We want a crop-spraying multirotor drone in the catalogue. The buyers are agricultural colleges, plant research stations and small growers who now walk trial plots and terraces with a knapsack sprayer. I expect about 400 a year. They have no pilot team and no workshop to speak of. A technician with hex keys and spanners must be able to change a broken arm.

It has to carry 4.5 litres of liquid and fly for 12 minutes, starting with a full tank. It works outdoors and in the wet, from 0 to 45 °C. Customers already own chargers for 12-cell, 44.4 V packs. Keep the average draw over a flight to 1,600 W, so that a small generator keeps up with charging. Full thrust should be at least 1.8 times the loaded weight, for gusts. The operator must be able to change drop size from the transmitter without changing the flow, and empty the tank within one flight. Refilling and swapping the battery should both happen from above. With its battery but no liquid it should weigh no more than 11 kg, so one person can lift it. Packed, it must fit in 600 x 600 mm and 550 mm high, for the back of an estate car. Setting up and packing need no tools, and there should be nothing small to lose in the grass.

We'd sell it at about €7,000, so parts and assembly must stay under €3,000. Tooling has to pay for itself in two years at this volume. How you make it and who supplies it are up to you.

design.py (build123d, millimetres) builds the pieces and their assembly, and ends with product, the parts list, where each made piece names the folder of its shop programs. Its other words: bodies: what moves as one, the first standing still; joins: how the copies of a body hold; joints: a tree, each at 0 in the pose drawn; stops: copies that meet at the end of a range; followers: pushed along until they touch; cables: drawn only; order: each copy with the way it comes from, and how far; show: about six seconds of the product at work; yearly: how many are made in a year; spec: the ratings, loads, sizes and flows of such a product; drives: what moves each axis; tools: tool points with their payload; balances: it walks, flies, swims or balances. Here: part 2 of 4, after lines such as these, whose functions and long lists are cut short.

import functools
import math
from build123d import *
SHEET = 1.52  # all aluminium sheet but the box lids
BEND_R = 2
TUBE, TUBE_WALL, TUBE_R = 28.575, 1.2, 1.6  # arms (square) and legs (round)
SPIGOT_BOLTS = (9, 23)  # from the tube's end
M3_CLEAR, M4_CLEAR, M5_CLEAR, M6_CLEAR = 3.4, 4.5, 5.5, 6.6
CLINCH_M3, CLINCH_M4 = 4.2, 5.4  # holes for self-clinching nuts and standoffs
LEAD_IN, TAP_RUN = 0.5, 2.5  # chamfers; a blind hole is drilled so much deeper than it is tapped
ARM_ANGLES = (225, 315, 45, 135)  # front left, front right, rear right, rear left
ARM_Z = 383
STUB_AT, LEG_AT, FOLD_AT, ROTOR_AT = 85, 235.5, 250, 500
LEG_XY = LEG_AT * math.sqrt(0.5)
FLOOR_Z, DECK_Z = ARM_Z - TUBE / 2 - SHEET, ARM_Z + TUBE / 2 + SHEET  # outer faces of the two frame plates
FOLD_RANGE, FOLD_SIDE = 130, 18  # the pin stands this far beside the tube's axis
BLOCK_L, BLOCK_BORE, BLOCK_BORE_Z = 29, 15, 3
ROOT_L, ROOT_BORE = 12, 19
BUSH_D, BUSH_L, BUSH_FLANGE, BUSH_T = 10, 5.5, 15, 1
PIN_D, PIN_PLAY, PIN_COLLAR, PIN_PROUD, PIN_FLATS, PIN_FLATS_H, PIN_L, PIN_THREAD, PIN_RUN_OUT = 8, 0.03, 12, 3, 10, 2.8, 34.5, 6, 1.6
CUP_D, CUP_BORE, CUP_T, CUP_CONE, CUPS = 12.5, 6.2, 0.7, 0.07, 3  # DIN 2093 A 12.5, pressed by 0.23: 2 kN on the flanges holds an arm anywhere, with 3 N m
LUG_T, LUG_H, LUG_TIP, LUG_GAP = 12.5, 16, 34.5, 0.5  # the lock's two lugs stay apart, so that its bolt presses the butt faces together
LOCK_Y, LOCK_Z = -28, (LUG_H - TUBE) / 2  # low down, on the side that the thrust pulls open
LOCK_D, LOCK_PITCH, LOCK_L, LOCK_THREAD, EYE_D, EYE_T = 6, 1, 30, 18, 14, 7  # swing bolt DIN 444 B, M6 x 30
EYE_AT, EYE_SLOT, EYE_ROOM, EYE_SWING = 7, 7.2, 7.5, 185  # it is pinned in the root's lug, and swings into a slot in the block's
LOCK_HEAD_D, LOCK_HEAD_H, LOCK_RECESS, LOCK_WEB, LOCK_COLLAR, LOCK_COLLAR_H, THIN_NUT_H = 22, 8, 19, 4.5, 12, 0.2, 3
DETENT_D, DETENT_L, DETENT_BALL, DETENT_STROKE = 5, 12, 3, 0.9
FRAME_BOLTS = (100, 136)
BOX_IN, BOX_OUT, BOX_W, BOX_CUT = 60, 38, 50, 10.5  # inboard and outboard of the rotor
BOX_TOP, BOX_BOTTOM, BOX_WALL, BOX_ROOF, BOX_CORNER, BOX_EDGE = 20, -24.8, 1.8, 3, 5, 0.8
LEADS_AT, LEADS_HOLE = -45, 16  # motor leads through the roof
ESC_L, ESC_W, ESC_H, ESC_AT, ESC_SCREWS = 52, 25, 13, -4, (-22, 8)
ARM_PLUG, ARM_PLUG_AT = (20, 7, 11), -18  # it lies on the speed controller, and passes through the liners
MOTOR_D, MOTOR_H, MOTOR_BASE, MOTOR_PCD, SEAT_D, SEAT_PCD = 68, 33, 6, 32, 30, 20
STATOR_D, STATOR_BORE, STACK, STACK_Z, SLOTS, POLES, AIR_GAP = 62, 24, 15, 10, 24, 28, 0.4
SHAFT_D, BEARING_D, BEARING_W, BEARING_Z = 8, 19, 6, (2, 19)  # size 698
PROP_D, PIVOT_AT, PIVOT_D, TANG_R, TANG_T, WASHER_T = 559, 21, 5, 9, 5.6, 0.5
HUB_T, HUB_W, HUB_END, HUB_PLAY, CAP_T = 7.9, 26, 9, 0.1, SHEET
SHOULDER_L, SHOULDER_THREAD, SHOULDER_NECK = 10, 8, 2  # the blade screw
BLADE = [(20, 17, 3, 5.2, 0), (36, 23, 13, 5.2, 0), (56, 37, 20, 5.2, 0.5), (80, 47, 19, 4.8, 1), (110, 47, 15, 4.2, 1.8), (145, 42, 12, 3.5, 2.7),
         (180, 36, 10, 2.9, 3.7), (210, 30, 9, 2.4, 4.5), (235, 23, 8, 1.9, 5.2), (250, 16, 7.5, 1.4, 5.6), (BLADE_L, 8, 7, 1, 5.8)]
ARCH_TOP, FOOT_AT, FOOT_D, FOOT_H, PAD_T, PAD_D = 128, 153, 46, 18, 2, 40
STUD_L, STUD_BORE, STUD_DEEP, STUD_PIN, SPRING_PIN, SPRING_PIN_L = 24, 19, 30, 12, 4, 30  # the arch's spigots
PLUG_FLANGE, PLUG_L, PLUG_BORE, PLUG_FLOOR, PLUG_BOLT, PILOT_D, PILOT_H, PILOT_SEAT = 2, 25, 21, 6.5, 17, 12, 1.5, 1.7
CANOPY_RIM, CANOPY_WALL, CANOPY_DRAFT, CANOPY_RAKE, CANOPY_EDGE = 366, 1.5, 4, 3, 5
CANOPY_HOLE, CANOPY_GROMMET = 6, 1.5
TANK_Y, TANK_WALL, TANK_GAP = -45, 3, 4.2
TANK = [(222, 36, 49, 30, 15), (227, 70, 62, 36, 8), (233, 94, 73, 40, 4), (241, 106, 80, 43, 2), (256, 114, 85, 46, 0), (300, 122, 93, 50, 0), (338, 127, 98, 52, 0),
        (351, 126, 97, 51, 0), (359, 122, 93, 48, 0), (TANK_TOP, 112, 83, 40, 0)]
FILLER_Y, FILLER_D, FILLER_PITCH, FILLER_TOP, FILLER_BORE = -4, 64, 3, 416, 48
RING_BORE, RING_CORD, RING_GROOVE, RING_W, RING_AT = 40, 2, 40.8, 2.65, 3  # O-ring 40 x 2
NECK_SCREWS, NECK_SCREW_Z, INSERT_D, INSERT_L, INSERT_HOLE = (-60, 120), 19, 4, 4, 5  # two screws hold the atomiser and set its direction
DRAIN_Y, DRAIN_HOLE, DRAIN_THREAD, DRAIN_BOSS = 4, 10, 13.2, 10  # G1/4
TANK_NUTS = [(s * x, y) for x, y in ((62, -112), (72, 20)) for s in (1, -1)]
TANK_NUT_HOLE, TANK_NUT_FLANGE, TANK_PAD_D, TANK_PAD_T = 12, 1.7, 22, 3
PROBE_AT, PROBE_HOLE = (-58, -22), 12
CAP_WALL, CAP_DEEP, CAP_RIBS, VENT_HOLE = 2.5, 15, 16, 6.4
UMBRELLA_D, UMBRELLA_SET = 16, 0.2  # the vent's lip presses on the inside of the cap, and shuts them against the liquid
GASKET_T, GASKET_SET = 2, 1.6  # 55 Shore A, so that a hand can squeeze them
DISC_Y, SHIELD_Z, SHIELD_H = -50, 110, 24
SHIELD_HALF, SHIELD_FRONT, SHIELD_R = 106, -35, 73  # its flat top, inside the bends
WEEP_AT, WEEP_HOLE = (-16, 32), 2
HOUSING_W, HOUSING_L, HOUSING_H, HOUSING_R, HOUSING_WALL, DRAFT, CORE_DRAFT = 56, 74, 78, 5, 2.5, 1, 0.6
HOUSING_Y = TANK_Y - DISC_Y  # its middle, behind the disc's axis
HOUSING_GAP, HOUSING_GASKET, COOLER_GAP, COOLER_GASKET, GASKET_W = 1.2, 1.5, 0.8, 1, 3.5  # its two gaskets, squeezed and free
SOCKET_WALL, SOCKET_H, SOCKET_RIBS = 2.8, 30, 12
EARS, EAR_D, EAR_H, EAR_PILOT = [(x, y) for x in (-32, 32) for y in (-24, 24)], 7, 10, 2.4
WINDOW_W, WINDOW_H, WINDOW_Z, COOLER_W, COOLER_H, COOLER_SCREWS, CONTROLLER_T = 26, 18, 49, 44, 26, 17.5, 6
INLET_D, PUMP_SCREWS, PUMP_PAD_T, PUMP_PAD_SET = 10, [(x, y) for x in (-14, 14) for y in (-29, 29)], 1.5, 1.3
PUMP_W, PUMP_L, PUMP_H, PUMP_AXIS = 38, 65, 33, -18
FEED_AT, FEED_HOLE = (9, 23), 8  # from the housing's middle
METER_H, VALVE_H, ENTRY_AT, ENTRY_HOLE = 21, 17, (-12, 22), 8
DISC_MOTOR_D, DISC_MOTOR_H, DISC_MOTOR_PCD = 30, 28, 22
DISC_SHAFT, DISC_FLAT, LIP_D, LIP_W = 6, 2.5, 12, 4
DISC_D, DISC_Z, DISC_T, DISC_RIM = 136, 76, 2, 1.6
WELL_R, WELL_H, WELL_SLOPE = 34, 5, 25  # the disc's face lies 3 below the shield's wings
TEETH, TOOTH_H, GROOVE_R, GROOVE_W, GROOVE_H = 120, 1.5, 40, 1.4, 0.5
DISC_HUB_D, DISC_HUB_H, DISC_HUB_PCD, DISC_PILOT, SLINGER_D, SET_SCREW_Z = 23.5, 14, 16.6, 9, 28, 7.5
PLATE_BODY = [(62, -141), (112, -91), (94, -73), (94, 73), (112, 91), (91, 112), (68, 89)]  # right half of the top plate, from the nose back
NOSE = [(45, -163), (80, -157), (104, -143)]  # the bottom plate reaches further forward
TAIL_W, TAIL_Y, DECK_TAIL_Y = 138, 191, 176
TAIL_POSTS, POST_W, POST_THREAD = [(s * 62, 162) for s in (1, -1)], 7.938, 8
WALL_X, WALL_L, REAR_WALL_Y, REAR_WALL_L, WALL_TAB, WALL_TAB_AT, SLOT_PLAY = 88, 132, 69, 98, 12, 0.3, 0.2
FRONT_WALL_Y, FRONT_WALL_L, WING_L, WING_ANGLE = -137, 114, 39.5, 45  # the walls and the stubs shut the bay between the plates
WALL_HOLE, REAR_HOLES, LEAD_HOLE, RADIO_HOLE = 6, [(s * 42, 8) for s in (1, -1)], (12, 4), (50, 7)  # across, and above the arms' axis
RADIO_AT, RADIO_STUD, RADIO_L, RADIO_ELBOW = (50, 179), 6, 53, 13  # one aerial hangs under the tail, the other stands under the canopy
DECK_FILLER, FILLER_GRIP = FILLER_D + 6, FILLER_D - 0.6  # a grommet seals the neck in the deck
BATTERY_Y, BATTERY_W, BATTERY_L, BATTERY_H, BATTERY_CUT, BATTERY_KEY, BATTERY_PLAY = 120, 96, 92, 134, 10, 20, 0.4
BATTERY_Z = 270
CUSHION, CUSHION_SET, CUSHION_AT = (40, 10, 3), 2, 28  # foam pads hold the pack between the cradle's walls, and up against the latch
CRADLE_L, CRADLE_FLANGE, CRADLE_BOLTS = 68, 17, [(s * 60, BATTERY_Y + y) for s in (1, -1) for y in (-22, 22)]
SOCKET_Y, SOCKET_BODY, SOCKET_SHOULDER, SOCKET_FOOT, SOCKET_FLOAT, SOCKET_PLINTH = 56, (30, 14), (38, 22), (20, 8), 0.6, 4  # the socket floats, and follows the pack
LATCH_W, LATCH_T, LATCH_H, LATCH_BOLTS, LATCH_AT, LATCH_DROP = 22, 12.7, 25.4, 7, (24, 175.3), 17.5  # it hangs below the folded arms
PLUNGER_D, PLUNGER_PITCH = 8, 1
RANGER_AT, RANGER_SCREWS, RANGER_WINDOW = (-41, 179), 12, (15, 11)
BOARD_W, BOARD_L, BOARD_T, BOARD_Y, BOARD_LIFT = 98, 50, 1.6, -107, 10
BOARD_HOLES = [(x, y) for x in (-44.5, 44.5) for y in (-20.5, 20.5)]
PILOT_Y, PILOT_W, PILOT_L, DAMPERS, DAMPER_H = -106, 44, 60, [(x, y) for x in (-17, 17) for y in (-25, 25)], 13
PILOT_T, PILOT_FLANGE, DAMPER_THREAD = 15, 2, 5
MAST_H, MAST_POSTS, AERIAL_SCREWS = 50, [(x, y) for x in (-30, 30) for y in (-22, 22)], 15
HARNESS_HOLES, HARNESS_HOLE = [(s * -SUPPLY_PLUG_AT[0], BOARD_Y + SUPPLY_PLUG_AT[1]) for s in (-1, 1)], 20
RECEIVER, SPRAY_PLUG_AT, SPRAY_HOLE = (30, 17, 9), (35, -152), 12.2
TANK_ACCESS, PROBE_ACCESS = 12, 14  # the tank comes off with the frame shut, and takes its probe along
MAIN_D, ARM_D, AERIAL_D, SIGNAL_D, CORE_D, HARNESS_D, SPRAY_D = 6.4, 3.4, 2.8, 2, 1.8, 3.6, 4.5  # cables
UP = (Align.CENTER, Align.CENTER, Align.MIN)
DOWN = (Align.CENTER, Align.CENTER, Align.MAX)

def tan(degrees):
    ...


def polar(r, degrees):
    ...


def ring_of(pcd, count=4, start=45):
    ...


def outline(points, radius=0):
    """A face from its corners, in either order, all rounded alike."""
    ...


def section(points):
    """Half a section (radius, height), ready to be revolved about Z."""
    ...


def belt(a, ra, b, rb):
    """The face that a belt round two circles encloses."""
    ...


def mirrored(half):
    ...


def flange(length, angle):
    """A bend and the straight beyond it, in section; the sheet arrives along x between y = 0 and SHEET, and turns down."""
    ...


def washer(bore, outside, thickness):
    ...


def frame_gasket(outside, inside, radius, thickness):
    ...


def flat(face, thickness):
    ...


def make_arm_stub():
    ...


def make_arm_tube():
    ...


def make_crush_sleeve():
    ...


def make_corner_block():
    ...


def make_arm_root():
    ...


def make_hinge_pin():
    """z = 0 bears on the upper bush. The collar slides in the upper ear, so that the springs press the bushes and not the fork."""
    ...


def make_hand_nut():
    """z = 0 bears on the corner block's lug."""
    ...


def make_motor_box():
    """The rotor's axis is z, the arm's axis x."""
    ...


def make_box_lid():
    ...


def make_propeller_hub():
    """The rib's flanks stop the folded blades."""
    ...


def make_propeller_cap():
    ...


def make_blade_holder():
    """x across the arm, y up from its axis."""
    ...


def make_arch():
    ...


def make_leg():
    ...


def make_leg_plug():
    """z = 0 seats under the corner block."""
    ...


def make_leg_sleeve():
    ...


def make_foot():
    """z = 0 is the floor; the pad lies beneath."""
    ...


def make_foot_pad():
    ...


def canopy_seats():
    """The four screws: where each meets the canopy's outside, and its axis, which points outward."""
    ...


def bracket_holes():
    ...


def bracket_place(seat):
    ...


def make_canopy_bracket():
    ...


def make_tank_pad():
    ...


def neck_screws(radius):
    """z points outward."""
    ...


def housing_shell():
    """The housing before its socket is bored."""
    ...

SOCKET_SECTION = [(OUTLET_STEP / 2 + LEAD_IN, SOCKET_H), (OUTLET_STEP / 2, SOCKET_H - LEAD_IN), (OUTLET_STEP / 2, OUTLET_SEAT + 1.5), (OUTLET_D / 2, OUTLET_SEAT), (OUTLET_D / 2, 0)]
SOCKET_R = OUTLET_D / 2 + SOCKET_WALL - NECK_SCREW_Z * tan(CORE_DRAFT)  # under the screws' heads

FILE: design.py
def make_atomiser_housing():
    with BuildPart() as housing:
        add(housing_shell())
        revolve(Pos(0, 0, HOUSING_H) * section([(0, SOCKET_H), *SOCKET_SECTION, (0, 0)]), Axis.Z, mode=Mode.SUBTRACT)
        with Locations(*[Pos(0, 0, HOUSING_H) * seat for seat in neck_screws(SOCKET_R)]):
            Cylinder(M3_CLEAR / 2, 2 * SOCKET_WALL, mode=Mode.SUBTRACT)
    return housing.part


def make_housing_gasket():
    return frame_gasket((HOUSING_W, HOUSING_L), (HOUSING_W - 2 * GASKET_W - 1, HOUSING_L - 2 * GASKET_W - 1), HOUSING_R, HOUSING_GASKET)


def make_cooling_gasket():
    with BuildPart() as gasket:
        add(frame_gasket((COOLER_W, COOLER_H), (WINDOW_W - 2, WINDOW_H - 2), 2, COOLER_GASKET))
        with Locations((COOLER_SCREWS, 0), (-COOLER_SCREWS, 0)):  # tight, so that it seals round the screws
            Hole(1.5)
    return gasket.part


def make_cooling_plate():
    with BuildPart() as plate:
        with BuildSketch():
            RectangleRounded(COOLER_W, COOLER_H, 2)
            with Locations((COOLER_SCREWS, 0), (-COOLER_SCREWS, 0)):
                Circle(M3_CLEAR / 2, mode=Mode.SUBTRACT)
        extrude(amount=SHEET)
    return plate.part


def make_pump_pad():
    with BuildPart() as pad:
        with BuildSketch():
            RectangleRounded(PUMP_W + 2, PUMP_L, 2)
            Circle(INLET_D / 2 - 0.2, mode=Mode.SUBTRACT)
            with Locations(*[(x, y + math.copysign(3, y)) for x, y in PUMP_SCREWS]):
                SlotCenterToCenter(6, M3_CLEAR, rotation=90, mode=Mode.SUBTRACT)
        extrude(amount=PUMP_PAD_T)
    return pad.part


FEED_XY = (FEED_AT[0], FEED_AT[1] + HOUSING_Y)
WING_WAY = math.degrees(math.atan2(SHIELD_FRONT, SHIELD_HALF) + math.acos(SHIELD_R / math.hypot(SHIELD_HALF, SHIELD_FRONT)))  # the right wing faces this way
SHIELD_WING, WING_DROP = [polar(SHIELD_R, WING_WAY), (SHIELD_HALF, SHIELD_FRONT)], SHIELD_H - BEND_R - SHEET


def shield_plan():
    """A round back, and a straight edge to each tip."""
    with BuildSketch(mode=Mode.PRIVATE) as plan:
        with BuildLine():
            Polyline(*mirrored(SHIELD_WING))
            ThreePointArc(mirrored(SHIELD_WING)[-1], (0, SHIELD_R), SHIELD_WING[0])
        make_face()
        add(holes((DISC_SHAFT + 3, [(0, 0)]), (M3_CLEAR, ring_of(DISC_MOTOR_PCD) + moved(EARS, 0, HOUSING_Y)), (FEED_HOLE, [FEED_XY]), (WEEP_HOLE, [WEEP_AT])), mode=Mode.SUBTRACT)
    return plan.sketch


def make_spray_shield():
    """z = 0 is its underside, z the disc's axis. It is the housing's floor, and the disc motor's heat sink."""
    with BuildPart() as shield:
        extrude(shield_plan(), SHEET, dir=(0, 0, 1))
        middle = (Vector(*SHIELD_WING[0]) + SHIELD_WING[1]) / 2
        for s in (1, -1):
            edge = Pos(s * middle.X, middle.Y) * Rot(90, 90 - s * (90 - WING_WAY), 0)
            extrude(edge * flange(WING_DROP, 90), math.dist(*SHIELD_WING) / 2, both=True)
    return shield.part


def make_seal_holder():
    with BuildPart() as holder:
        add(washer(LIP_D, DISC_MOTOR_D, LIP_W))
        with Locations(*ring_of(DISC_MOTOR_PCD)):
            Hole(M3_CLEAR / 2)
    return holder.part


DISC_FACE = DISC_T + WELL_H
WELL_OUT = WELL_R + DISC_T * tan(45 - WELL_SLOPE / 2)
DISC_UNDERSIDE = [(0, 0), (WELL_OUT, 0), (WELL_OUT + (DISC_FACE - DISC_RIM) * tan(WELL_SLOPE), DISC_FACE - DISC_RIM)]


def make_atomiser_disc():
    """The liquid falls into the well, which spreads it all round; each groove leads its share to a tooth, where it leaves as a thread of drops."""
    lip = (WELL_R + WELL_H * tan(WELL_SLOPE), DISC_FACE)
    with BuildPart() as disc:
        with BuildSketch(Plane.XZ) as half:
            add(outline([*DISC_UNDERSIDE, (DISC_D / 2 + 1, DISC_FACE - DISC_RIM), (DISC_D / 2 + 1, DISC_FACE), lip, (WELL_R, DISC_T), (0, DISC_T)]))
            fillet(half.vertices().sort_by_distance(lip)[0], DISC_T)
        revolve(axis=Axis.Z)
        teeth = outline([polar(DISC_D / 2 - TOOTH_H * (k % 2), 180 * k / TEETH) for k in range(2 * TEETH)])
        extrude(teeth, DISC_FACE + 1, both=True, mode=Mode.INTERSECT)
        groove = extrude(Plane.YZ.offset(GROOVE_R) * outline([(0, -GROOVE_H), (GROOVE_W, GROOVE_H), (-GROOVE_W, GROOVE_H)]), DISC_D / 2 - GROOVE_R + 1, dir=(1, 0, 0), mode=Mode.PRIVATE)
        add([Pos(0, 0, DISC_FACE) * Rot(0, 0, 360 * k / TEETH) * groove for k in range(TEETH)], mode=Mode.SUBTRACT)
        Hole(DISC_PILOT / 2 + 0.1)
        with Locations(*ring_of(DISC_HUB_PCD, 3, 60)):
            Hole(M3_CLEAR / 2)
    return disc.part


DISC_HUB_SECTION = [(DISC_PILOT / 2 - 0.3, -DISC_T + 0.2), (DISC_PILOT / 2, -DISC_T + 0.5), (DISC_PILOT / 2, 0), (DISC_HUB_D / 2, 0), (DISC_HUB_D / 2, DISC_HUB_H - 1.5),
                    (SLINGER_D / 2, DISC_HUB_H - 1.5), (SLINGER_D / 2, DISC_HUB_H)]
DISC_THREAD, DISC_HUB_BORE = 7, DISC_SHAFT + 0.03


def make_disc_hub():
    """z = 0 lies on the disc; the rim at the top slings drops off the seal."""
    with BuildPart() as hub:
        revolve(section([(0, DISC_HUB_SECTION[0][1]), *DISC_HUB_SECTION, (0, DISC_HUB_H)]), Axis.Z)
        Hole(DISC_HUB_BORE / 2)
        with Locations(*ring_of(DISC_HUB_PCD, 3, 60)):  # tapped M3
            Cylinder(1.5, DISC_THREAD, align=UP, mode=Mode.SUBTRACT)
            Cylinder(1.25, DISC_THREAD + TAP_RUN, align=UP, mode=Mode.SUBTRACT)
        with Locations(Pos(0, 0, SET_SCREW_Z) * Rot(0, 90, 0)):  # tapped M4
            Cylinder(2, DISC_HUB_D, align=UP, mode=Mode.SUBTRACT)
    return hub.part


# ================================================================ frame
def battery_plan(play=0):
    """One corner is cut deeper, so that the pack goes in one way only."""
    with BuildSketch(mode=Mode.PRIVATE) as plan:
        Rectangle(BATTERY_W + 2 * play, BATTERY_L + 2 * play)
        key, *corners = plan.vertices().sort_by_distance((-BATTERY_W, BATTERY_L))
        chamfer(corners, BATTERY_CUT + 0.6 * play)
        chamfer(plan.vertices().sort_by_distance(key)[0], BATTERY_KEY + 0.6 * play)
    return plan.sketch


def frame_bolts():
    return [polar(r, a) for a in ARM_ANGLES for r in FRAME_BOLTS]


def latch_bolts():
    return moved([(LATCH_BOLTS, 0), (-LATCH_BOLTS, 0)], *LATCH_AT)


def bracket_bolts(seats):
    return [tuple((bracket_place(seat) * Pos(x, y)).position)[:2] for seat in seats for x, y in bracket_holes()]


def plate_plan(edge, bolt_hole, filler_hole, socket):
    """What both frame plates share: battery well, filler hole, bolt holes and the slots for socket and walls."""
    with BuildSketch(mode=Mode.PRIVATE) as plan:
        add(outline(mirrored(edge), 5))
        add(Pos(0, BATTERY_Y) * battery_plan(BATTERY_PLAY), mode=Mode.SUBTRACT)
        add(holes((filler_hole, [(0, FILLER_Y)]), (bolt_hole, frame_bolts()), (M4_CLEAR, TAIL_POSTS)), mode=Mode.SUBTRACT)
        with Locations((0, SOCKET_Y)):
            RectangleRounded(*[size + 2 * SOCKET_FLOAT for size in socket], 1, mode=Mode.SUBTRACT)
        with Locations(*[(s * WALL_X, t * WALL_TAB_AT * WALL_L) for s in (1, -1) for t in (1, -1)]):
            Rectangle(SHEET + 2 * SLOT_PLAY, WALL_TAB + 2 * SLOT_PLAY, mode=Mode.SUBTRACT)
        with Locations(*[(t * WALL_TAB_AT * length, y) for length, y in ((REAR_WALL_L, REAR_WALL_Y), (FRONT_WALL_L, FRONT_WALL_Y)) for t in (1, -1)]):
            Rectangle(WALL_TAB + 2 * SLOT_PLAY, SHEET + 2 * SLOT_PLAY, mode=Mode.SUBTRACT)
    return plan.sketch


def holes(*groups):
    with BuildSketch(mode=Mode.PRIVATE) as plan:
        for d, places in groups:
            with Locations(*places):
                Circle(d / 2)
    return plan.sketch


def moved(points, dx, dy):
    return [(x + dx, y + dy) for x, y in points]


def ranger_screws():
    return moved([(RANGER_SCREWS, 0), (-RANGER_SCREWS, 0)], *RANGER_AT)


def make_top_plate():
    edge = [PLATE_BODY[0], (91, -112), *PLATE_BODY[1:-1], (TAIL_W / 2, 112), (TAIL_W / 2, DECK_TAIL_Y)]
    with BuildPart() as plate:
        with BuildSketch():
            add(plate_plan(edge, M4_CLEAR, DECK_FILLER, SOCKET_BODY))
            add(holes((M3_CLEAR, moved(DAMPERS + MAST_POSTS, 0, PILOT_Y) + bracket_bolts(canopy_seats()[2:])), (HARNESS_HOLE, HARNESS_HOLES), (TANK_ACCESS, TANK_NUTS)), mode=Mode.SUBTRACT)
        extrude(amount=SHEET)
    return plate.part


def make_bottom_plate():
    """The gap round the filler neck lets the bay drain and breathe."""
    edge = [*NOSE, (101, -112), *PLATE_BODY[1:-1], (TAIL_W / 2, 112), (TAIL_W / 2, TAIL_Y)]
    with BuildPart() as plate:
        with BuildSketch():
            add(plate_plan(edge, CLINCH_M4, FILLER_D + 4, SOCKET_FOOT))
            add(holes((M3_CLEAR, bracket_bolts(canopy_seats()[:2]) + ranger_screws()), (M4_CLEAR, CRADLE_BOLTS + latch_bolts()), (M5_CLEAR + 0.5, TANK_NUTS), (M6_CLEAR, [RADIO_AT]),
                      (CLINCH_M3, moved(BOARD_HOLES, 0, BOARD_Y)), (PROBE_ACCESS, [PROBE_AT]), (SPRAY_HOLE, [SPRAY_PLUG_AT])), mode=Mode.SUBTRACT)
            with Locations(RANGER_AT):
                RectangleRounded(*RANGER_WINDOW, 2, mode=Mode.SUBTRACT)
        extrude(amount=SHEET)
    return plate.part


WALL_H = TUBE - 0.1


def wall(length, *openings):
    """It stands between the plates, on two tabs in each."""
    with BuildPart() as sheet:
        with BuildSketch():
            Rectangle(length, WALL_H)
            with Locations(*[(t * WALL_TAB_AT * length, 0) for t in (1, -1)]):
                Rectangle(WALL_TAB, TUBE + 2 * SHEET - 0.2)
            if openings:
                add(holes(*openings), mode=Mode.SUBTRACT)
        extrude(amount=SHEET)
    return sheet.part


def make_side_wall():
    return wall(WALL_L)


def make_rear_wall():
    return wall(REAR_WALL_L, (WALL_HOLE, REAR_HOLES))


def front_web():
    return wall(FRONT_WALL_L, (WALL_HOLE, [LEAD_HOLE]), (M6_CLEAR, [RADIO_HOLE]))


def make_front_wall():
    """Its wings reach back to the front stubs."""
    with BuildPart() as sheet:
        add(front_web())
        for s in (1, -1):
            extrude(Plane((s * FRONT_WALL_L / 2, 0, 0), x_dir=(s, 0, 0), z_dir=(0, -s, 0)) * flange(WING_L, WING_ANGLE), WALL_H / 2, both=True)
    return sheet.part


def make_tail_post():
    with BuildPart() as post:
        Box(POST_W, POST_W, TUBE)
        with Locations((0, 0, TUBE / 2), (0, 0, -TUBE / 2)):  # tapped M4
            Cylinder(2, 2 * POST_THREAD, mode=Mode.SUBTRACT)
            Cylinder(1.65, 2 * (POST_THREAD + TAP_RUN), mode=Mode.SUBTRACT)
    return post.part


def make_socket_seal():
    return frame_gasket(SOCKET_SHOULDER, SOCKET_BODY, 2, CUSHION[2])


def make_battery_pad():
    with BuildPart() as pad:
        Box(*CUSHION, align=UP)
    return pad.part


CRADLE_HALF, CRADLE_H, CRADLE_WINDOW, CRADLE_WINDOW_Z = BATTERY_W / 2 + CUSHION_SET, FLOOR_Z - BATTERY_Z + CUSHION_SET, (44, 52, 8), 44


def make_battery_cradle():
    """z = 0 is its floor."""
    x, h, t = CRADLE_HALF, CRADLE_H, SHEET
    with BuildPart() as cradle:
        with BuildSketch(Plane.XZ) as hat:
            add(outline(mirrored([(x, 0), (x, h), (x + t + CRADLE_FLANGE, h), (x + t + CRADLE_FLANGE, h - t), (x + t, h - t), (x + t, -t)])))
            for corners, r in ((((x, 0), (x + t, h - t)), BEND_R), (((x + t, -t), (x, h)), BEND_R + t)):
                fillet([hat.vertices().sort_by_distance((s * a, b))[0] for a, b in corners for s in (1, -1)], r)
        extrude(amount=CRADLE_L / 2, both=True)
        with BuildSketch(Plane.YZ):
            with Locations((0, CRADLE_WINDOW_Z)):
                RectangleRounded(*CRADLE_WINDOW)
        extrude(amount=BATTERY_W, both=True, mode=Mode.SUBTRACT)
        with BuildSketch():
            RectangleRounded(CRADLE_WINDOW[1], CRADLE_WINDOW[0], CRADLE_WINDOW[2])
        extrude(amount=-t, mode=Mode.SUBTRACT)
        with Locations(*moved(CRADLE_BOLTS, 0, -BATTERY_Y)):
            Hole(CLINCH_M4 / 2)
    return cradle.part


def make_latch_block():
    with BuildPart() as block:
        Box(LATCH_W, LATCH_T, LATCH_H)
        with Locations(*[(s * LATCH_BOLTS, 0, LATCH_H / 2) for s in (1, -1)]):  # tapped M4
            Cylinder(2, POST_THREAD, align=DOWN, mode=Mode.SUBTRACT)
            Cylinder(1.65, POST_THREAD + TAP_RUN, align=DOWN, mode=Mode.SUBTRACT)
        with Locations(Pos(0, 0, LATCH_H / 2 - LATCH_DROP) * Rot(90, 0, 0)):  # tapped M8 x 1 for the index plunger
            Hole(PLUNGER_D / 2)
    return block.part


def make_aerial_deck():
    with BuildPart() as deck:
        with BuildSketch():
            RectangleRounded(2 * MAST_POSTS[-1][0] + 11, 2 * MAST_POSTS[-1][1] + 11, 5.5)
            add(holes((M3_CLEAR, [*MAST_POSTS, (AERIAL_SCREWS, 0), (-AERIAL_SCREWS, 0)])), mode=Mode.SUBTRACT)
        extrude(amount=SHEET)
    return deck.part


def make_power_board():
    with BuildPart() as board:
        with BuildSketch():
            RectangleRounded(BOARD_W, BOARD_L, 3)
            add(holes((3.2, BOARD_HOLES)), mode=Mode.SUBTRACT)
        extrude(amount=BOARD_T)
    return board.part


# ================================================================ bought: fasteners
def hex_prism(across, height, align=UP):
    with BuildPart(mode=Mode.PRIVATE) as prism:
        with BuildSketch():
            RegularPolygon(across / 2, 6, major_radius=False)
        extrude(amount=height if align == UP else -height)
    return prism.part


@functools.cache
def screw(d, length, head="button"):
    """ISO 7380 button head, ISO 4762 cap head, or a pan head for plastics."""
    r, k, key = {"button": (0.95 * d, 0.55 * d, {3: 2, 4: 2.5, 5: 3}.get(d)), "cap": (0.75 * d + 0.5, d, {3: 2.5, 6: 5}.get(d)), "pan": (0.95 * d, 0.83 * d, 2)}[head]
    top = [(r, 0.9 * k), (0.9 * r, k)] if head == "cap" else [(r, 0.15 * k), (0.9 * r, 0.4 * k), (0.68 * r, 0.78 * k), (0.41 * r, k)]
    tip = [(0.1 * d, -length), (d / 2, 0.8 * d - length)] if head == "pan" else [(0.38 * d, -length), (d / 2, 0.12 * d - length)]
    with BuildPart() as bolt:
        revolve(section([(0, -length), *tip, (d / 2, 0), (r, 0), *top, (0, k)]), Axis.Z)
        add(Pos(0, 0, k) * hex_prism(key, 0.55 * k, DOWN), mode=Mode.SUBTRACT)
    return bolt.part


@functools.cache
def lock_nut(d):
    """ISO 10511."""
    across = {3: 5.5, 4: 7, 6: 10}[d]
    with BuildPart() as nut:
        add(hex_prism(across, 0.8 * d))
        with Locations((0, 0, 0.8 * d)):
            Cone(0.47 * across, 0.4 * across, 0.2 * d + 1, align=UP)
        Hole(d / 2)
    return nut.part


def thin_nut():
    """ISO 4035, M6."""
    with BuildPart() as nut:
        add(hex_prism(10, THIN_NUT_H))
        Hole(3)
    return nut.part


@functools.cache
def clinch_nut(d):
    shank, body, height = {3: (CLINCH_M3, 6.3, 1.5), 4: (CLINCH_M4, 7.9, 2)}[d]
    with BuildPart() as nut:
        Cylinder(body / 2, height, align=UP)
        Cylinder(shank / 2, 0.9, align=DOWN)
        Hole(d / 2)
    return nut.part


def grommet(hole, bore, panel, flange, outside):
    """The panel's outer face lies on z = 0; a tapered lip snaps in behind it."""
    with BuildPart() as ring:
        Cylinder(outside / 2, flange, align=UP)
        fillet(ring.edges().group_by(Axis.Z)[-1], 0.6 * flange)
        Cylinder(hole / 2, panel, align=DOWN)
        with Locations((0, 0, -panel)):
            Cone(hole / 2 - 0.2, hole / 2 + 0.8, flange, align=DOWN)
        Hole(bore / 2)
    return ring.part


def make_access_plug():
    """A blind grommet."""
    with BuildPart() as plug:
        add(grommet(TANK_ACCESS, 8, SHEET, 2, 16))
        with Locations((0, 0, 2)):
            Cylinder(4, 0.8, align=DOWN)
    return plug.part


def make_hinge_bush():
    with BuildPart() as bush:
        Cylinder(BUSH_D / 2, BUSH_L - BUSH_T, align=DOWN)
        chamfer(bush.edges().group_by(Axis.Z)[0], LEAD_IN)
        Cylinder(BUSH_FLANGE / 2, BUSH_T, align=UP)
        Hole(PIN_D / 2 + 0.01)
    return bush.part


def make_outlet_ring():
    with BuildPart() as ring:
        Torus((RING_BORE + RING_CORD) / 2, RING_CORD / 2)
    return ring.part


def make_hinge_spring():
    """As it sits, nearly flat."""
    with BuildPart() as cup:
        revolve(section([(CUP_D / 2, 0), (CUP_D / 2, CUP_T), (CUP_BORE / 2, CUP_T + CUP_CONE), (CUP_BORE / 2, CUP_CONE)]), Axis.Z)
    return cup.part


def make_detent_body():
    """z = 0 is its mouth, which is rolled in over the ball."""
    with BuildPart() as body:
        Cylinder(DETENT_D / 2, DETENT_L, align=DOWN)
        chamfer(body.edges().filter_by(GeomType.CIRCLE), 0.4)
        Hole(DETENT_BALL / 2 - 0.04, 0.2)
        with Locations((0, 0, -0.2)):  # room for the spring
            Cylinder(DETENT_BALL / 2 + 0.05, 0.6 * DETENT_L, align=DOWN, mode=Mode.SUBTRACT)
        with Locations((0, 0, -DETENT_L)):
            Box(DETENT_D, 0.8, 1.8, mode=Mode.SUBTRACT)
    return body.part


def make_detent_ball():
    with BuildPart() as ball:
        with Locations((0, 0, DETENT_STROKE - DETENT_BALL / 2)):
            Sphere(DETENT_BALL / 2)
    return ball.part


def make_neck_insert():
    with BuildPart() as insert:
        Cylinder(INSERT_D / 2, INSERT_L, align=DOWN)
        Hole(1.5)
    return insert.part


def dowel_pin(d, length):
    with BuildPart() as dowel:
        Cylinder(d / 2, length, align=UP)
        chamfer(dowel.edges().filter_by(GeomType.CIRCLE), 0.1 * d)
    return dowel.part


def make_swing_bolt():
    """z is the eye's axis; the shank points along -x."""
    with BuildPart() as bolt:
        with Locations(Rot(0, -90, 0)):
            Cylinder(LOCK_D / 2, LOCK_L, align=UP)
        chamfer(bolt.edges().group_by(Axis.X)[0], LEAD_IN)
        Cylinder(EYE_D / 2, EYE_T)
        Hole(LOCK_D / 2 + 0.015)
    return bolt.part


def make_blade_screw():
    top = SHOULDER_L + 4
    with BuildPart() as bolt:
        revolve(section([(0, -SHOULDER_THREAD), (1.6, -SHOULDER_THREAD), (2, 0.4 - SHOULDER_THREAD), (2, -SHOULDER_NECK), (1.5, -SHOULDER_NECK), (1.5, 0), (PIVOT_D / 2, 0),
                         (PIVOT_D / 2, SHOULDER_L), (4.5, SHOULDER_L), (4.5, top - LEAD_IN), (4, top), (0, top)]), Axis.Z)
        add(Pos(0, 0, top) * hex_prism(2.5, 2, DOWN), mode=Mode.SUBTRACT)
    return bolt.part


def make_spring_pin():
    with BuildPart() as pin:
        Cylinder(SPRING_PIN / 2, SPRING_PIN_L)
        chamfer(pin.edges().filter_by(GeomType.CIRCLE), 0.7)
        Hole(SPRING_PIN / 2 - 0.8)
    return pin.part


def make_set_screw():
    with BuildPart() as grub:
        Cylinder(2, 8, align=DOWN)
        chamfer(grub.edges().group_by(Axis.Z)[0], 0.48)
        add(hex_prism(2, 2.3, DOWN), mode=Mode.SUBTRACT)
    return grub.part


def make_tank_nut():
    """A closed spin-weld insert; its flange seals the hole, and its boss is the stop for the tank's pad."""
    r = TANK_NUT_HOLE / 2 - 0.1
    with BuildPart() as nut:
        revolve(section([(2.5, TANK_GAP), (5, TANK_GAP), (5, TANK_NUT_FLANGE), (TANK_PAD_D / 2, TANK_NUT_FLANGE), (TANK_PAD_D / 2, 0), (r, 0), (r, -11), (0, -11), (0, -8), (2.5, -8)]), Axis.Z)
    return nut.part


def make_mast_post():
    with BuildPart() as post:
        add(hex_prism(5.5, MAST_H))
        with Locations((0, 0, 0), (0, 0, MAST_H)):
            Cylinder(1.5, 16, mode=Mode.SUBTRACT)
    return post.part


def make_damper():
    with BuildPart() as damper:
        Cylinder(4, DAMPER_H, align=UP)
        with Locations((0, 0, 0), (0, 0, DAMPER_H)):
            Cylinder(1.5, 2 * DAMPER_THREAD, mode=Mode.SUBTRACT)
    return damper.part


PLUNGER_THREAD, PLUNGER_PIN, PLUNGER_TRAVEL = 15, 4, 4


def make_plunger_body():
    with BuildPart() as body:
        Cylinder(PLUNGER_D / 2, PLUNGER_THREAD, align=DOWN)
        add(hex_prism(10, 5))
        Hole(PLUNGER_PIN / 2 + 0.03)
    return body.part


def make_plunger_pin():
    tip = -PLUNGER_THREAD - PLUNGER_TRAVEL
    with BuildPart() as pin:
        revolve(section([(0, tip), (PLUNGER_PIN / 2 - 0.3, tip), (PLUNGER_PIN / 2, tip + 0.3), (PLUNGER_PIN / 2, 5.3), (5.5, 5.3), (6, 11), (9, 16), (8.4, 19), (5, 21.7), (0, 22.3)]), Axis.Z)
    return pin.part


# ================================================================ bought: rotor drive, its inside
def make_motor_base():
    with BuildPart() as base:
        Cylinder(STATOR_D / 2, MOTOR_BASE, align=UP)
        chamfer(base.edges().group_by(Axis.Z)[0], 2)
        with PolarLocations(23.5, 8, 22.5):  # air inlets
            Cylinder(3.5, MOTOR_BASE, align=UP, mode=Mode.SUBTRACT)
        Cylinder(STATOR_BORE / 2, BEARING_Z[1] + BEARING_W, align=UP)  # bearing tube
        Hole(BEARING_D / 2 - 1.5)
        Cylinder(BEARING_D / 2, BEARING_Z[0] + BEARING_W, align=UP, mode=Mode.SUBTRACT)
        with Locations((0, 0, BEARING_Z[1])):
            Cylinder(BEARING_D / 2, BEARING_W, align=UP, mode=Mode.SUBTRACT)
        with Locations(*ring_of(MOTOR_PCD)):
            Hole(2)
    return base.part


def stator_plan():
    with BuildSketch(mode=Mode.PRIVATE) as plan:
        Circle(STATOR_D / 2)
        Circle(STATOR_BORE / 2, mode=Mode.SUBTRACT)
        with PolarLocations(0, SLOTS):
            add(outline([(20, -1.1), (29.6, -2.4), (29.6, -0.7), (32, -0.7), (32, 0.7), (29.6, 0.7), (29.6, 2.4), (20, 1.1)]), mode=Mode.SUBTRACT)
    return plan.sketch


def make_motor_stator():
    return flat(Pos(0, 0, STACK_Z) * stator_plan(), STACK)


def make_motor_windings():
    with BuildPart() as coils:
        with Locations((0, 0, STACK_Z - 2.6)):
            add(washer(41, 58.6, STACK + 5.2))
        add(make_motor_stator(), mode=Mode.SUBTRACT)
    return coils.part


MAGNET_R = STATOR_D / 2 + AIR_GAP + 1.4


def make_motor_magnets():
    with BuildPart() as ring:
        with BuildSketch(Plane.XY.offset(STACK_Z)):
            Circle(MAGNET_R)
            Circle(STATOR_D / 2 + AIR_GAP, mode=Mode.SUBTRACT)
            with PolarLocations(STATOR_D / 2 + AIR_GAP, POLES):
                Rectangle(2, 1, mode=Mode.SUBTRACT)
        extrude(amount=STACK)
    return ring.part


def make_motor_bell():
    r, low, deck = MOTOR_D / 2, MOTOR_BASE + 0.6, MOTOR_H - 2
    with BuildPart() as bell:
        revolve(section([(0, 0.6), (5.5, 0.6), (5.5, BEARING_Z[0] - 0.05), (SHAFT_D / 2, BEARING_Z[0] - 0.05), (SHAFT_D / 2, 25.05), (5.5, 25.05), (5.5, 26), (SEAT_D / 2, 26), (SEAT_D / 2, deck - 2.5),
                         (MAGNET_R - 2, deck - 2.5), (MAGNET_R, deck - 4.5), (MAGNET_R, low), (r - 0.5, low), (r, low + 1), (r, 22.5), (r - 0.4, 23), (r, 23.5), (r, deck - 4), (r - 1.2, deck - 1.2), (r - 4, deck),
                         (SEAT_D / 2, deck), (SEAT_D / 2, MOTOR_H), (SHAFT_D / 2, MOTOR_H), (SHAFT_D / 2, MOTOR_H + 3.5), (SHAFT_D / 2 - LEAD_IN, MOTOR_H + 4), (0, MOTOR_H + 4)]), Axis.Z)
        with BuildSketch(Plane.XY.offset(deck)):  # air windows between the spokes
            with PolarLocations(23, 6):
                SlotOverall(15, 8, rotation=90)
        extrude(amount=-3, mode=Mode.SUBTRACT)
        with Locations(*[(x, y, MOTOR_H) for x, y in ring_of(SEAT_PCD)]):
            Cylinder(1.5, 6.5, align=DOWN, mode=Mode.SUBTRACT)
    return bell.part

def make_motor_bearing():
    with BuildPart() as bearing:
        add(washer(SHAFT_D + 0.02, BEARING_D, BEARING_W))
        with Locations((0, 0, -0.7), (0, 0, BEARING_W - 0.3)):  # the seals lie a little deeper
            add(washer(11.5, 16.5, 1), mode=Mode.SUBTRACT)
    return bearing.part


def potted(size, tapped=(), radius=2):
    """A sealed unit that stands on z = 0, with M3 holes in its underside."""
    with BuildPart() as unit:
        with BuildSketch():
            RectangleRounded(*size[:2], radius)
        extrude(amount=size[2])
        chamfer(unit.edges().group_by(Axis.Z)[-1], 0.8)
        if tapped:
            with Locations(*tapped):
                Cylinder(1.5, 6, align=UP, mode=Mode.SUBTRACT)
    return unit.part


def blade(hand):
    """Along x from its pivot; the leading edge lies toward hand * y, and higher."""
    sections = []
    for x, chord, pitch, thick, rise in BLADE:
        camber = 0.04 * chord * min(1, (x - BLADE[0][0]) / 40)
        shape = [(1, 0.12), (0.75, 0.6), (0.45, 0.95), (0.2, 0.95), (0.05, 0.58)]
        points = [(u, s * t) for s, row in ((1, shape), (0, [(0, 0)]), (-1, shape[::-1])) for u, t in row]
        points = [Vector(0, (0.46 - u) * chord, t * thick / 2 + camber * (4 * u * (1 - u) - 0.6)).rotate(Axis.X, pitch) for u, t in points]
        points = [Vector(x, hand * p.Y, p.Z + rise) for p in points]
        sections.append(Wire([Edge.make_spline(points, parameters=list(range(len(points)))), Edge.make_line(points[-1], points[0])]))
    with BuildPart() as wing:
        add(Solid.make_loft(sections))
        with BuildSketch():
            with Locations((BLADE[0][0] / 2 - 2, 0)):
                SlotCenterToCenter(BLADE[0][0] - 4, 2 * TANG_R)
            with Locations((BLADE[0][0] - 3, 0)):
                RectangleRounded(12, 2 * TANG_R, 2)
        extrude(amount=TANG_T / 2, both=True)
        Hole(PIVOT_D / 2 + 0.05)
    return wing.part


# ================================================================ bought: spray system
PUMP_TOP = HOUSING_H - HOUSING_WALL - PUMP_PAD_SET
PUMP_FLANGE, PUMP_MOTOR_D, PUMP_MOTOR_Y, PUMP_HEAD_Y, PORT_D, WAY_D = 5, 25, -24, 4, 9.7, 4
PORT_L, PORT_DEEP, PORT_SEAL = 6, 7.2, (5.5, 8.4, 1.5)  # each G1/8 nipple squeezes a flat seal on the floor of its port


def make_pump_body():
    """z = 0 is its flange's top. The way runs from the inlet through the valve head to the G1/8 outlet."""
    with BuildPart() as pump:
        Box(PUMP_W, PUMP_L, PUMP_FLANGE, align=DOWN)
        with Locations((0, (PUMP_HEAD_Y + PUMP_L / 2) / 2)):
            Box(PUMP_W - 2, PUMP_L / 2 - PUMP_HEAD_Y, PUMP_H, align=DOWN)
        with Locations((0, (PUMP_HEAD_Y + PUMP_MOTOR_Y) / 2)):
            Box(12, PUMP_HEAD_Y - PUMP_MOTOR_Y, 8, align=DOWN)
        Cylinder(INLET_D / 2, 14, align=UP)
        with Locations(Pos(0, PUMP_MOTOR_Y, PUMP_AXIS) * Rot(-90, 0, 0)):
            Cylinder(PUMP_MOTOR_D / 2, PUMP_HEAD_Y - PUMP_MOTOR_Y, align=UP)
            for r, start, length in ((1.52, 0, 38), (7.3, 3.8, 20.4), (6, 30.8, 5.4)):  # bearings, air gap, crank room
                with Locations((0, 0, start)):
                    Cylinder(r, length, align=UP, mode=Mode.SUBTRACT)
        with Locations((0, 0, -4.5 - WAY_D / 2)):
            Cylinder(3, 22, align=UP, mode=Mode.SUBTRACT)
        with BuildSketch(Plane.XY.offset(-4.5 - WAY_D / 2)):
            add(belt((0, 0), 3, (0, FEED_AT[1]), 2.9))
            add(belt((0, FEED_AT[1]), 2.9, FEED_AT, 3))
        extrude(amount=WAY_D, mode=Mode.SUBTRACT)
        with Locations((*FEED_AT, -PUMP_H)):
            Cylinder(3, PUMP_H - 4, align=UP, mode=Mode.SUBTRACT)
            Cylinder(PORT_D / 2, PORT_DEEP, align=UP, mode=Mode.SUBTRACT)
        with Locations(*PUMP_SCREWS):
            Cylinder(1.5, PUMP_FLANGE + 0.5, align=DOWN, mode=Mode.SUBTRACT)
    return pump.part


def make_pump_rotor():
    with BuildPart() as rotor:
        with Locations(Pos(0, PUMP_MOTOR_Y, PUMP_AXIS) * Rot(-90, 0, 0)):
            for r, x, start, length in ((1.5, 0, 0.2, 37.6), (7, 0, 4, 20), (4.5, 1.2, 31, 5)):  # shaft, magnet, eccentric
                with Locations((x, 0, start)):
                    Cylinder(r, length, align=UP)
    return rotor.part


def make_flow_meter():
    with BuildPart() as meter:
        Cylinder(8, METER_H, align=DOWN)
        Cylinder(PORT_D / 2, PORT_L, align=UP)
        with Locations((-8, 0, -METER_H / 2)):  # Hall pick-up
            Box(6, 9, 10)
        Hole(WAY_D / 2 + 0.5)
        with Locations((0, 0, -METER_H)):
            Cylinder(PORT_D / 2, PORT_DEEP, align=UP, mode=Mode.SUBTRACT)
    return meter.part


NOZZLE_D, NOZZLE_L = 5, SHIELD_Z + HOUSING_GAP + PUMP_TOP - PUMP_H - METER_H - VALVE_H - (DISC_Z + DISC_T + WELL_H / 2)  # it ends inside the disc's well


def make_anti_drip_valve():
    with BuildPart() as valve:
        add(hex_prism(12, VALVE_H, DOWN))
        Cylinder(PORT_D / 2, PORT_L, align=UP)
        Cylinder(NOZZLE_D / 2, VALVE_H + NOZZLE_L, align=DOWN)
        Hole(1.75)
    return valve.part


DISC_SHAFT_L = SHIELD_Z - DISC_Z - 0.5


def make_disc_motor_case():
    """z = 0 is its mounting face."""
    with BuildPart() as case:
        Cylinder(DISC_MOTOR_D / 2, DISC_MOTOR_H, align=UP)
        chamfer(case.edges().group_by(Axis.Z)[-1], 1)
        Cylinder(DISC_SHAFT / 2 + 0.02, DISC_MOTOR_H - 1.5, align=UP, mode=Mode.SUBTRACT)
        with Locations((0, 0, 6.9)):
            Cylinder(8.3, 15.2, align=UP, mode=Mode.SUBTRACT)
        with Locations(*ring_of(DISC_MOTOR_PCD)):
            Cylinder(1.5, 6.5, align=UP, mode=Mode.SUBTRACT)
    return case.part


def make_disc_motor_rotor():
    with BuildPart() as rotor:
        with Locations((0, 0, -DISC_SHAFT_L)):
            Cylinder(DISC_SHAFT / 2, DISC_SHAFT_L + DISC_MOTOR_H - 2, align=UP)
            chamfer(rotor.edges().group_by(Axis.Z)[0], LEAD_IN)
            with Locations((DISC_FLAT + 2, 0, 6)):  # flat for the set screw
                Box(4, DISC_SHAFT, 6, align=UP, mode=Mode.SUBTRACT)
        with Locations((0, 0, 7)):
            Cylinder(8, 15, align=UP)
    return rotor.part


def make_lip_seal():
    r, w = DISC_SHAFT / 2, LIP_W
    with BuildPart() as seal:
        revolve(section([(LIP_D / 2 + 0.12, 0.3), (LIP_D / 2 + 0.12, w), (r + 0.7, w), (r - 0.05, 0.3 * w), (r + 0.7, 0.2), (r + 1.3, 0.2), (r + 1.3, w - 1), (r + 2, w - 1), (r + 2, 0), (LIP_D / 2 - 0.2, 0)]), Axis.Z)
    return seal.part


def make_disc_controller():
    """z = 0 bears on the inside of the housing's front wall; its metal back reaches through the window."""
    with BuildPart() as unit:
        Box(COOLER_W, COOLER_H - 1, CONTROLLER_T, align=DOWN)
        Box(WINDOW_W - 3, WINDOW_H - 3, HOUSING_WALL + COOLER_GAP, align=UP)
        with Locations((COOLER_SCREWS, 0), (-COOLER_SCREWS, 0)):
            Cylinder(1.5, CONTROLLER_T - 1, align=DOWN, mode=Mode.SUBTRACT)
    return unit.part


def make_outlet_filter():
    with BuildPart() as thimble:
        revolve(section([(INLET_D / 2, 0), (11, 0), (10, 44), (0, 44), (0, 42.8), (8.8, 42.8), (9.6, 9), (INLET_D / 2, 9)]), Axis.Z)
        with Locations((0, 0, 25)):  # mesh windows
            Box(30, 6, 28, mode=Mode.SUBTRACT)
            Box(6, 30, 28, mode=Mode.SUBTRACT)
    return thimble.part


def make_filler_strainer():
    r = FILLER_BORE / 2
    with BuildPart() as basket:
        revolve(section([(r + 3, 0), (r + 3, 1), (r - 1.6, 1), (r - 5, -69), (0, -69), (0, -70), (r - 4, -70), (r - 0.6, 0)]), Axis.Z)
        with Locations((0, 0, -38)):  # mesh windows
            with PolarLocations(0, 3, angular_range=180):
                Box(2 * r, 13, 52, mode=Mode.SUBTRACT)
    return basket.part


def tank_neck(d, bore, height):
    """A spin-weld neck; z = 0 lies on the tank."""
    r = d / 2
    with BuildPart() as neck:
        revolve(section([(bore / 2, 0), (r + 6, 0), (r + 6, 2.5), (r, 2.5), (r, height - 1.5), (r - 1.5, height), (bore / 2, height), (bore / 2, height - 3), (r - 3, height - 6), (r - 3, 6), (bore / 2, 3)]), Axis.Z)
    return neck.part


def make_drain_boss():
    """z = 0 lies on the tank."""
    with BuildPart() as boss:
        Cylinder(11, 2, align=UP)
        Cylinder(9, DRAIN_BOSS, align=UP)
        Hole(DRAIN_THREAD / 2)
    return boss.part


def make_drain_coupling():
    """z = 0 seats on the boss, and the mouth points along y; it opens only while a hose is plugged into it."""
    with BuildPart() as elbow:
        Cylinder(DRAIN_THREAD / 2, DRAIN_BOSS - 1, align=DOWN)
        add(hex_prism(16, 5))
        Cylinder(6.5, 18, align=UP)
        with Locations(Pos(0, 0, 12) * Rot(-90, 0, 0)):
            Cylinder(6, 24, align=UP)
            with Locations((0, 0, 24)):
                Cylinder(7.5, 10, align=DOWN)
                Cylinder(4, 12, align=DOWN, mode=Mode.SUBTRACT)
        Cylinder(3.5, 28, mode=Mode.SUBTRACT)
    return elbow.part


def make_cap_vent():
    """z = 0 lies on the inside of the cap. Suction in the tank lifts the umbrella off the air holes."""
    stem, lip = VENT_HOLE / 2, UMBRELLA_D / 2
    with BuildPart() as vent:
        revolve(section([(0, -1.6), (stem, -1.6), (lip, UMBRELLA_SET - 0.5), (lip, UMBRELLA_SET), (lip - 0.5, UMBRELLA_SET), (stem + 1, -0.8), (stem + 1, 0), (stem + 0.1, 0),
                         (stem + 0.1, CAP_WALL), (stem + 0.5, CAP_WALL), (stem - 0.3, CAP_WALL + 2), (0, CAP_WALL + 2)]), Axis.Z)
    return vent.part


def make_level_probe():
    with BuildPart() as probe:
        Cylinder(4.1, 122, align=DOWN)
        Cylinder(6, 12, align=UP)
    return probe.part


# ================================================================ bought: supply and plugs
CONTACT_D, CONTACT_X, CONTACT_TOP, CONTACT_LOW = 7, 8, 18.5, -21  # the socket's two pins, from the deck; they are dead while the pack is out
NOSE_W, NOSE_GAP, NOSE_TOP, CONTACT_SUNK = 36, 1, 17, 3  # the pack's nose is a skirt over the socket's plinth, and its sleeves lie deep inside
LATCH_Z, LATCH_HOLE = FLOOR_Z - LATCH_DROP, 4.4
MAIN_Z, MAIN_WAY = FLOOR_Z + BOARD_LIFT + BOARD_T + MAIN_D / 2, -40  # the height of the two battery leads, and the way they leave the socket


def make_battery():
    reach, deck = SOCKET_Y - BATTERY_Y, DECK_Z - BATTERY_Z
    mouth = deck + SOCKET_PLINTH + 0.3
    with BuildPart() as pack:
        extrude(battery_plan(), BATTERY_H)
        chamfer(pack.edges().group_by(Axis.Z)[-1], 3)
        chamfer(pack.edges().group_by(Axis.Z)[0], 4)
        with BuildSketch(Plane.YZ):  # plug nose and handle
            add(outline([(reach - 10, deck + NOSE_GAP), (36, deck + NOSE_GAP), (30, BATTERY_H + NOSE_TOP), (reach - 10, BATTERY_H + NOSE_TOP)], 1.5))
        extrude(amount=NOSE_W / 2, both=True)
        with Locations((0, -2, BATTERY_H + NOSE_TOP - 7)):  # finger well under the handle
            Box(BATTERY_W - 30, 50, 20, align=DOWN, mode=Mode.SUBTRACT)
        with Locations((0, reach, mouth)):
            Box(SOCKET_BODY[0] + 1, SOCKET_BODY[1] + 1, SOCKET_PLINTH, align=DOWN, mode=Mode.SUBTRACT)
            with Locations((CONTACT_X, 0), (-CONTACT_X, 0)):  # a funnel leads each pin to its sleeve
                Cone(CONTACT_D / 2 + 1.5, CONTACT_D / 2, CONTACT_SUNK, align=UP, mode=Mode.SUBTRACT)
                Cylinder(CONTACT_D / 2, CONTACT_TOP + 1 - SOCKET_PLINTH, align=UP, mode=Mode.SUBTRACT)
        with Locations(Pos(LATCH_AT[0], BATTERY_L / 2, LATCH_Z - BATTERY_Z + (LATCH_HOLE - PLUNGER_PIN) / 2) * Rot(90, 0, 0)):  # the latch pin lies on this hole's floor
            Cylinder(LATCH_HOLE / 2, 6, align=UP, mode=Mode.SUBTRACT)
    return pack.part


def make_battery_socket():
    """z = 0 is the deck. It stands on the bottom plate, with a foot in a slot."""
    floor = -SHEET - TUBE
    with BuildPart() as socket:
        for size, low, high in ((SOCKET_BODY, floor, SOCKET_PLINTH), (SOCKET_FOOT, floor - SHEET + 0.1, floor), (SOCKET_SHOULDER, -SHEET - 2 * CUSHION_SET, -SHEET - CUSHION_SET)):
            with BuildSketch(Plane.XY.offset(low)):
                RectangleRounded(*size, 1)
            extrude(amount=high - low)
        chamfer(socket.edges().group_by(Axis.Z)[-1], 0.8)
        with Locations((CONTACT_X, 0, CONTACT_LOW), (-CONTACT_X, 0, CONTACT_LOW)):
            Cylinder(CONTACT_D / 2, CONTACT_TOP - CONTACT_LOW, align=UP, mode=Mode.SUBTRACT)
        with Locations(*[Pos(s * CONTACT_X, 0, MAIN_Z - DECK_Z) * Rot(0, 0, MAIN_WAY) * Rot(0, 90, 0) for s in (1, -1)]):
            Cylinder(MAIN_D / 2 + 0.2, SOCKET_BODY[0], align=UP, mode=Mode.SUBTRACT)
    return socket.part


def make_battery_contact():
    """z = 0 is the deck; the lead is soldered to its lower end."""
    with BuildPart() as contact:
        with Locations((0, 0, CONTACT_LOW)):
            Cylinder(CONTACT_D / 2, CONTACT_TOP - CONTACT_LOW, align=UP)
        chamfer(contact.edges().group_by(Axis.Z)[-1], 1.5)
    return contact.part


def make_arm_plug():
    """A socket with its keyed plug in it."""
    length, width, height = ARM_PLUG
    with BuildPart() as pair:
        with BuildSketch(Plane.YZ) as key:
            Rectangle(width, height, align=(Align.CENTER, Align.MIN))
            chamfer(key.vertices().group_by(Axis.Y)[-1], width / 4)
        extrude(amount=length / 2, both=True)
        with Locations((0, 0, height)):  # where the two meet
            Box(0.5, width, 0.8, mode=Mode.SUBTRACT)
    return pair.part


def radio_aerial(angled):
    """z = 0 bears on the sheet, and its lead leaves through the stud. An angled one points along y."""
    with BuildPart() as aerial:
        Cylinder(RADIO_STUD / 2, 7, align=DOWN)
        Cylinder(5, RADIO_ELBOW + 4.5 if angled else 6, align=UP)
        with Locations(Pos(0, 0, RADIO_ELBOW) * Rot(-90, 0, 0) if angled else Pos()):
            Cone(4, 3.2, RADIO_L, align=UP)
    return aerial.part


GX_D, GX_FRONT, GX_BACK, GX_NUT = 12, 9.5, 6.5, 2  # GX12


def make_spray_socket():
    """z = 0 seats on the bottom plate; the thread points down through it."""
    with BuildPart() as socket:
        Cylinder(7.5, 2, align=UP)
        Cylinder(GX_D / 2, GX_BACK, align=UP)
        Cylinder(GX_D / 2, GX_FRONT, align=DOWN)
    return socket.part


def make_socket_nut():
    with BuildPart() as nut:
        add(hex_prism(14, GX_NUT, DOWN))
        Hole(GX_D / 2)
    return nut.part


SPRAY_PLUG_H, SPRAY_PLUG_OUT = 17, 11


def make_spray_plug():
    with BuildPart() as plug:
        Cylinder(7.3, 9, align=DOWN)
        Cylinder(5.5, SPRAY_PLUG_H, align=DOWN)
        with Locations(Pos(0, 0, 4.5 - SPRAY_PLUG_H) * Rot(0, 90, 0)):
            Cone(4.3, 3.2, SPRAY_PLUG_OUT, align=UP)
        Cylinder(GX_D / 2, 7.5, align=DOWN, mode=Mode.SUBTRACT)
    return plug.part


def make_flight_controller():
    """Its case is cut back at the corners, over the four screws."""
    with BuildPart() as unit:
        add(potted((PILOT_W, PILOT_L, PILOT_T), radius=4))
        with Locations(*[(x + math.copysign(2, x), y + math.copysign(2, y), PILOT_FLANGE) for x, y in DAMPERS]):
            Box(12, 12, PILOT_T, align=UP, mode=Mode.SUBTRACT)
        with Locations(*DAMPERS):
            Hole(M3_CLEAR / 2)
    return unit.part


def make_satellite_receiver():
    with BuildPart() as puck:
        Cylinder(25, 14, align=UP)
        fillet(puck.edges().group_by(Axis.Z)[-1], 6)
        with Locations((AERIAL_SCREWS, 0), (-AERIAL_SCREWS, 0)):
            Cylinder(1.5, 6, align=UP, mode=Mode.SUBTRACT)
    return puck.part


def make_range_finder():
    with BuildPart() as sensor:
        add(potted((32, 17, 18), [(RANGER_SCREWS, 0), (-RANGER_SCREWS, 0)]))
        with BuildSketch():
            RectangleRounded(RANGER_WINDOW[0] - 1.5, RANGER_WINDOW[1] - 1.5, 2)
        extrude(amount=-3)
    return sensor.part


# ================================================================ places
FLIP = Rot(180, 0, 0)
ARMS = [Rot(0, 0, a) * Pos(0, 0, ARM_Z) for a in ARM_ANGLES]
FOLDS = [a * Pos(FOLD_AT, 0, 0) for a in ARMS]
BOXES = [a * Pos(ROTOR_AT, 0, 0) for a in ARMS]
MOTORS = [b * Pos(0, 0, BOX_TOP) for b in BOXES]
HUBS = [m * Pos(0, 0, MOTOR_H) for m in MOTORS]
PIVOTS = [[h * Pos(0, s * PIVOT_AT, HUB_T) for s in (1, -1)] for h in HUBS]
LOCKS = [f * Pos(-LUG_T, LOCK_Y, LOCK_Z) * Rot(0, -90, 0) for f in FOLDS]
EYES = [f * Pos(EYE_AT, LOCK_Y, LOCK_Z) for f in FOLDS]
HINGES = [f * Pos(0, FOLD_SIDE) for f in FOLDS]
CORNERS = [tuple(math.copysign(1, v) for v in polar(1, a)) for a in ARM_ANGLES]
LEGS = [Pos(x * LEG_XY, y * LEG_XY, 0) * Rot(0, 0, 90 + 90 * y) for x, y in CORNERS]  # their -y faces outward
FEET = [Pos(x * LEG_XY, y * FOOT_AT, 0) for x, y in CORNERS]
PLUG_Z = ARM_Z - TUBE / 2
PLUGS = [f * Pos(LEG_AT - FOLD_AT, 0, -TUBE / 2) for f in FOLDS]
# on each arm, four to a spigot: the heads of the screws in corner block, arm root and motor box
SPIGOT_HEADS = [[mouth * side * Pos(s, 0, TUBE / 2) for mouth in (f * Pos(-BLOCK_L, 0) * Rot(0, 0, 180), f * Pos(ROOT_L, 0), b * Pos(-BOX_IN, 0) * Rot(90, 0, 180)) for side in (Pos(), FLIP) for s in SPIGOT_BOLTS]
                for f, b in zip(FOLDS, BOXES)]
LEG_HEADS = [leg * Pos(0, -TUBE / 2, PLUG_Z - PLUG_BOLT) * Rot(90, 0, 0) for leg in LEGS]
DISC = Pos(0, DISC_Y, DISC_Z)
SHIELD = Pos(0, DISC_Y, SHIELD_Z)
HOUSING = Pos(0, TANK_Y, SHIELD_Z + HOUSING_GAP)
NECK = HOUSING * Pos(0, 0, HOUSING_H)
DRAIN = Pos(0, DRAIN_Y, TANK[0][0]) * Rot(0, 180, 0)
PUMP = HOUSING * Pos(0, 0, PUMP_TOP)
METER = PUMP * Pos(*FEED_AT, -PUMP_H)
BOARD = Pos(0, BOARD_Y, FLOOR_Z + BOARD_LIFT)
BOARD_TOP = BOARD * Pos(0, 0, BOARD_T)
PILOT = Pos(0, PILOT_Y, DECK_Z)
AERIAL = PILOT * Pos(0, 0, MAST_H + SHEET)
CAP = Pos(0, FILLER_Y, FILLER_TOP + GASKET_SET - CAP_DEEP)
PLUNGER = Pos(*LATCH_AT, LATCH_Z) * Pos(0, LATCH_T / 2) * Rot(-90, 0, 0)
SOCKET = Pos(0, SOCKET_Y, DECK_Z)
CRADLE = Pos(0, BATTERY_Y, BATTERY_Z - CUSHION_SET)
CUSHIONS = [CRADLE * Pos(0, s * CUSHION_AT) * at for at in (Pos(), *[Pos(-t * CRADLE_HALF, 0, CRADLE_WINDOW_Z) * Rot(0, t * 90, 0) for t in (1, -1)]) for s in (1, -1)]
FRONT_WALL, REAR_WALL = (Pos(0, y + SHEET / 2, ARM_Z) * Plane.XZ.location for y in (FRONT_WALL_Y, REAR_WALL_Y))
RADIOS = [FRONT_WALL * Pos(*RADIO_HOLE, SHEET), Pos(*RADIO_AT, FLOOR_Z) * FLIP]
SPRAY = Pos(*SPRAY_PLUG_AT, FLOOR_Z)
SEATS = canopy_seats()
BRACKETS = [bracket_place(seat) for seat in SEATS]
BRACKET_HEADS = [b * Pos(x, y, SHEET) for b in BRACKETS for x, y in bracket_holes()]

if __name__ == "__main__":
    stub, arm_tube, crush, block, root, bush, pin, cup = make_arm_stub(), make_arm_tube(), make_crush_sleeve(), make_corner_block(), make_arm_root(), make_hinge_bush(), make_hinge_pin(), make_hinge_spring()
    lock, box, lid, hub, cap, holder, pivot = make_hand_nut(), make_motor_box(), make_box_lid(), make_propeller_hub(), make_propeller_cap(), make_blade_holder(), make_blade_screw()
    base, stator, coils, magnets, bell, bearing = make_motor_base(), make_motor_stator(), make_motor_windings(), make_motor_magnets(), make_motor_bell(), make_motor_bearing()
    esc, blades, shim = potted((ESC_L, ESC_W, ESC_H), [(x - ESC_AT, 0) for x in ESC_SCREWS]), {hand: blade(hand) for hand in (1, -1)}, washer(5.3, 10, WASHER_T)
    arch, leg, plug, sleeve, foot, pad, spring_pin = make_arch(), make_leg(), make_leg_plug(), make_leg_sleeve(), make_foot(), make_foot_pad(), make_spring_pin()
    side_wall, bracket, tank_nut, tank_pad, post, damper = make_side_wall(), make_canopy_bracket(), make_tank_nut(), make_tank_pad(), make_mast_post(), make_damper()
    lead_grommet, harness_grommet = grommet(LEADS_HOLE, 12, BOX_ROOF, 1.5, 19), grommet(HARNESS_HOLE, 15, 1.5, 2, 25)
    canopy_grommet = grommet(CANOPY_HOLE, 4, CANOPY_WALL, CANOPY_GROMMET, 9)
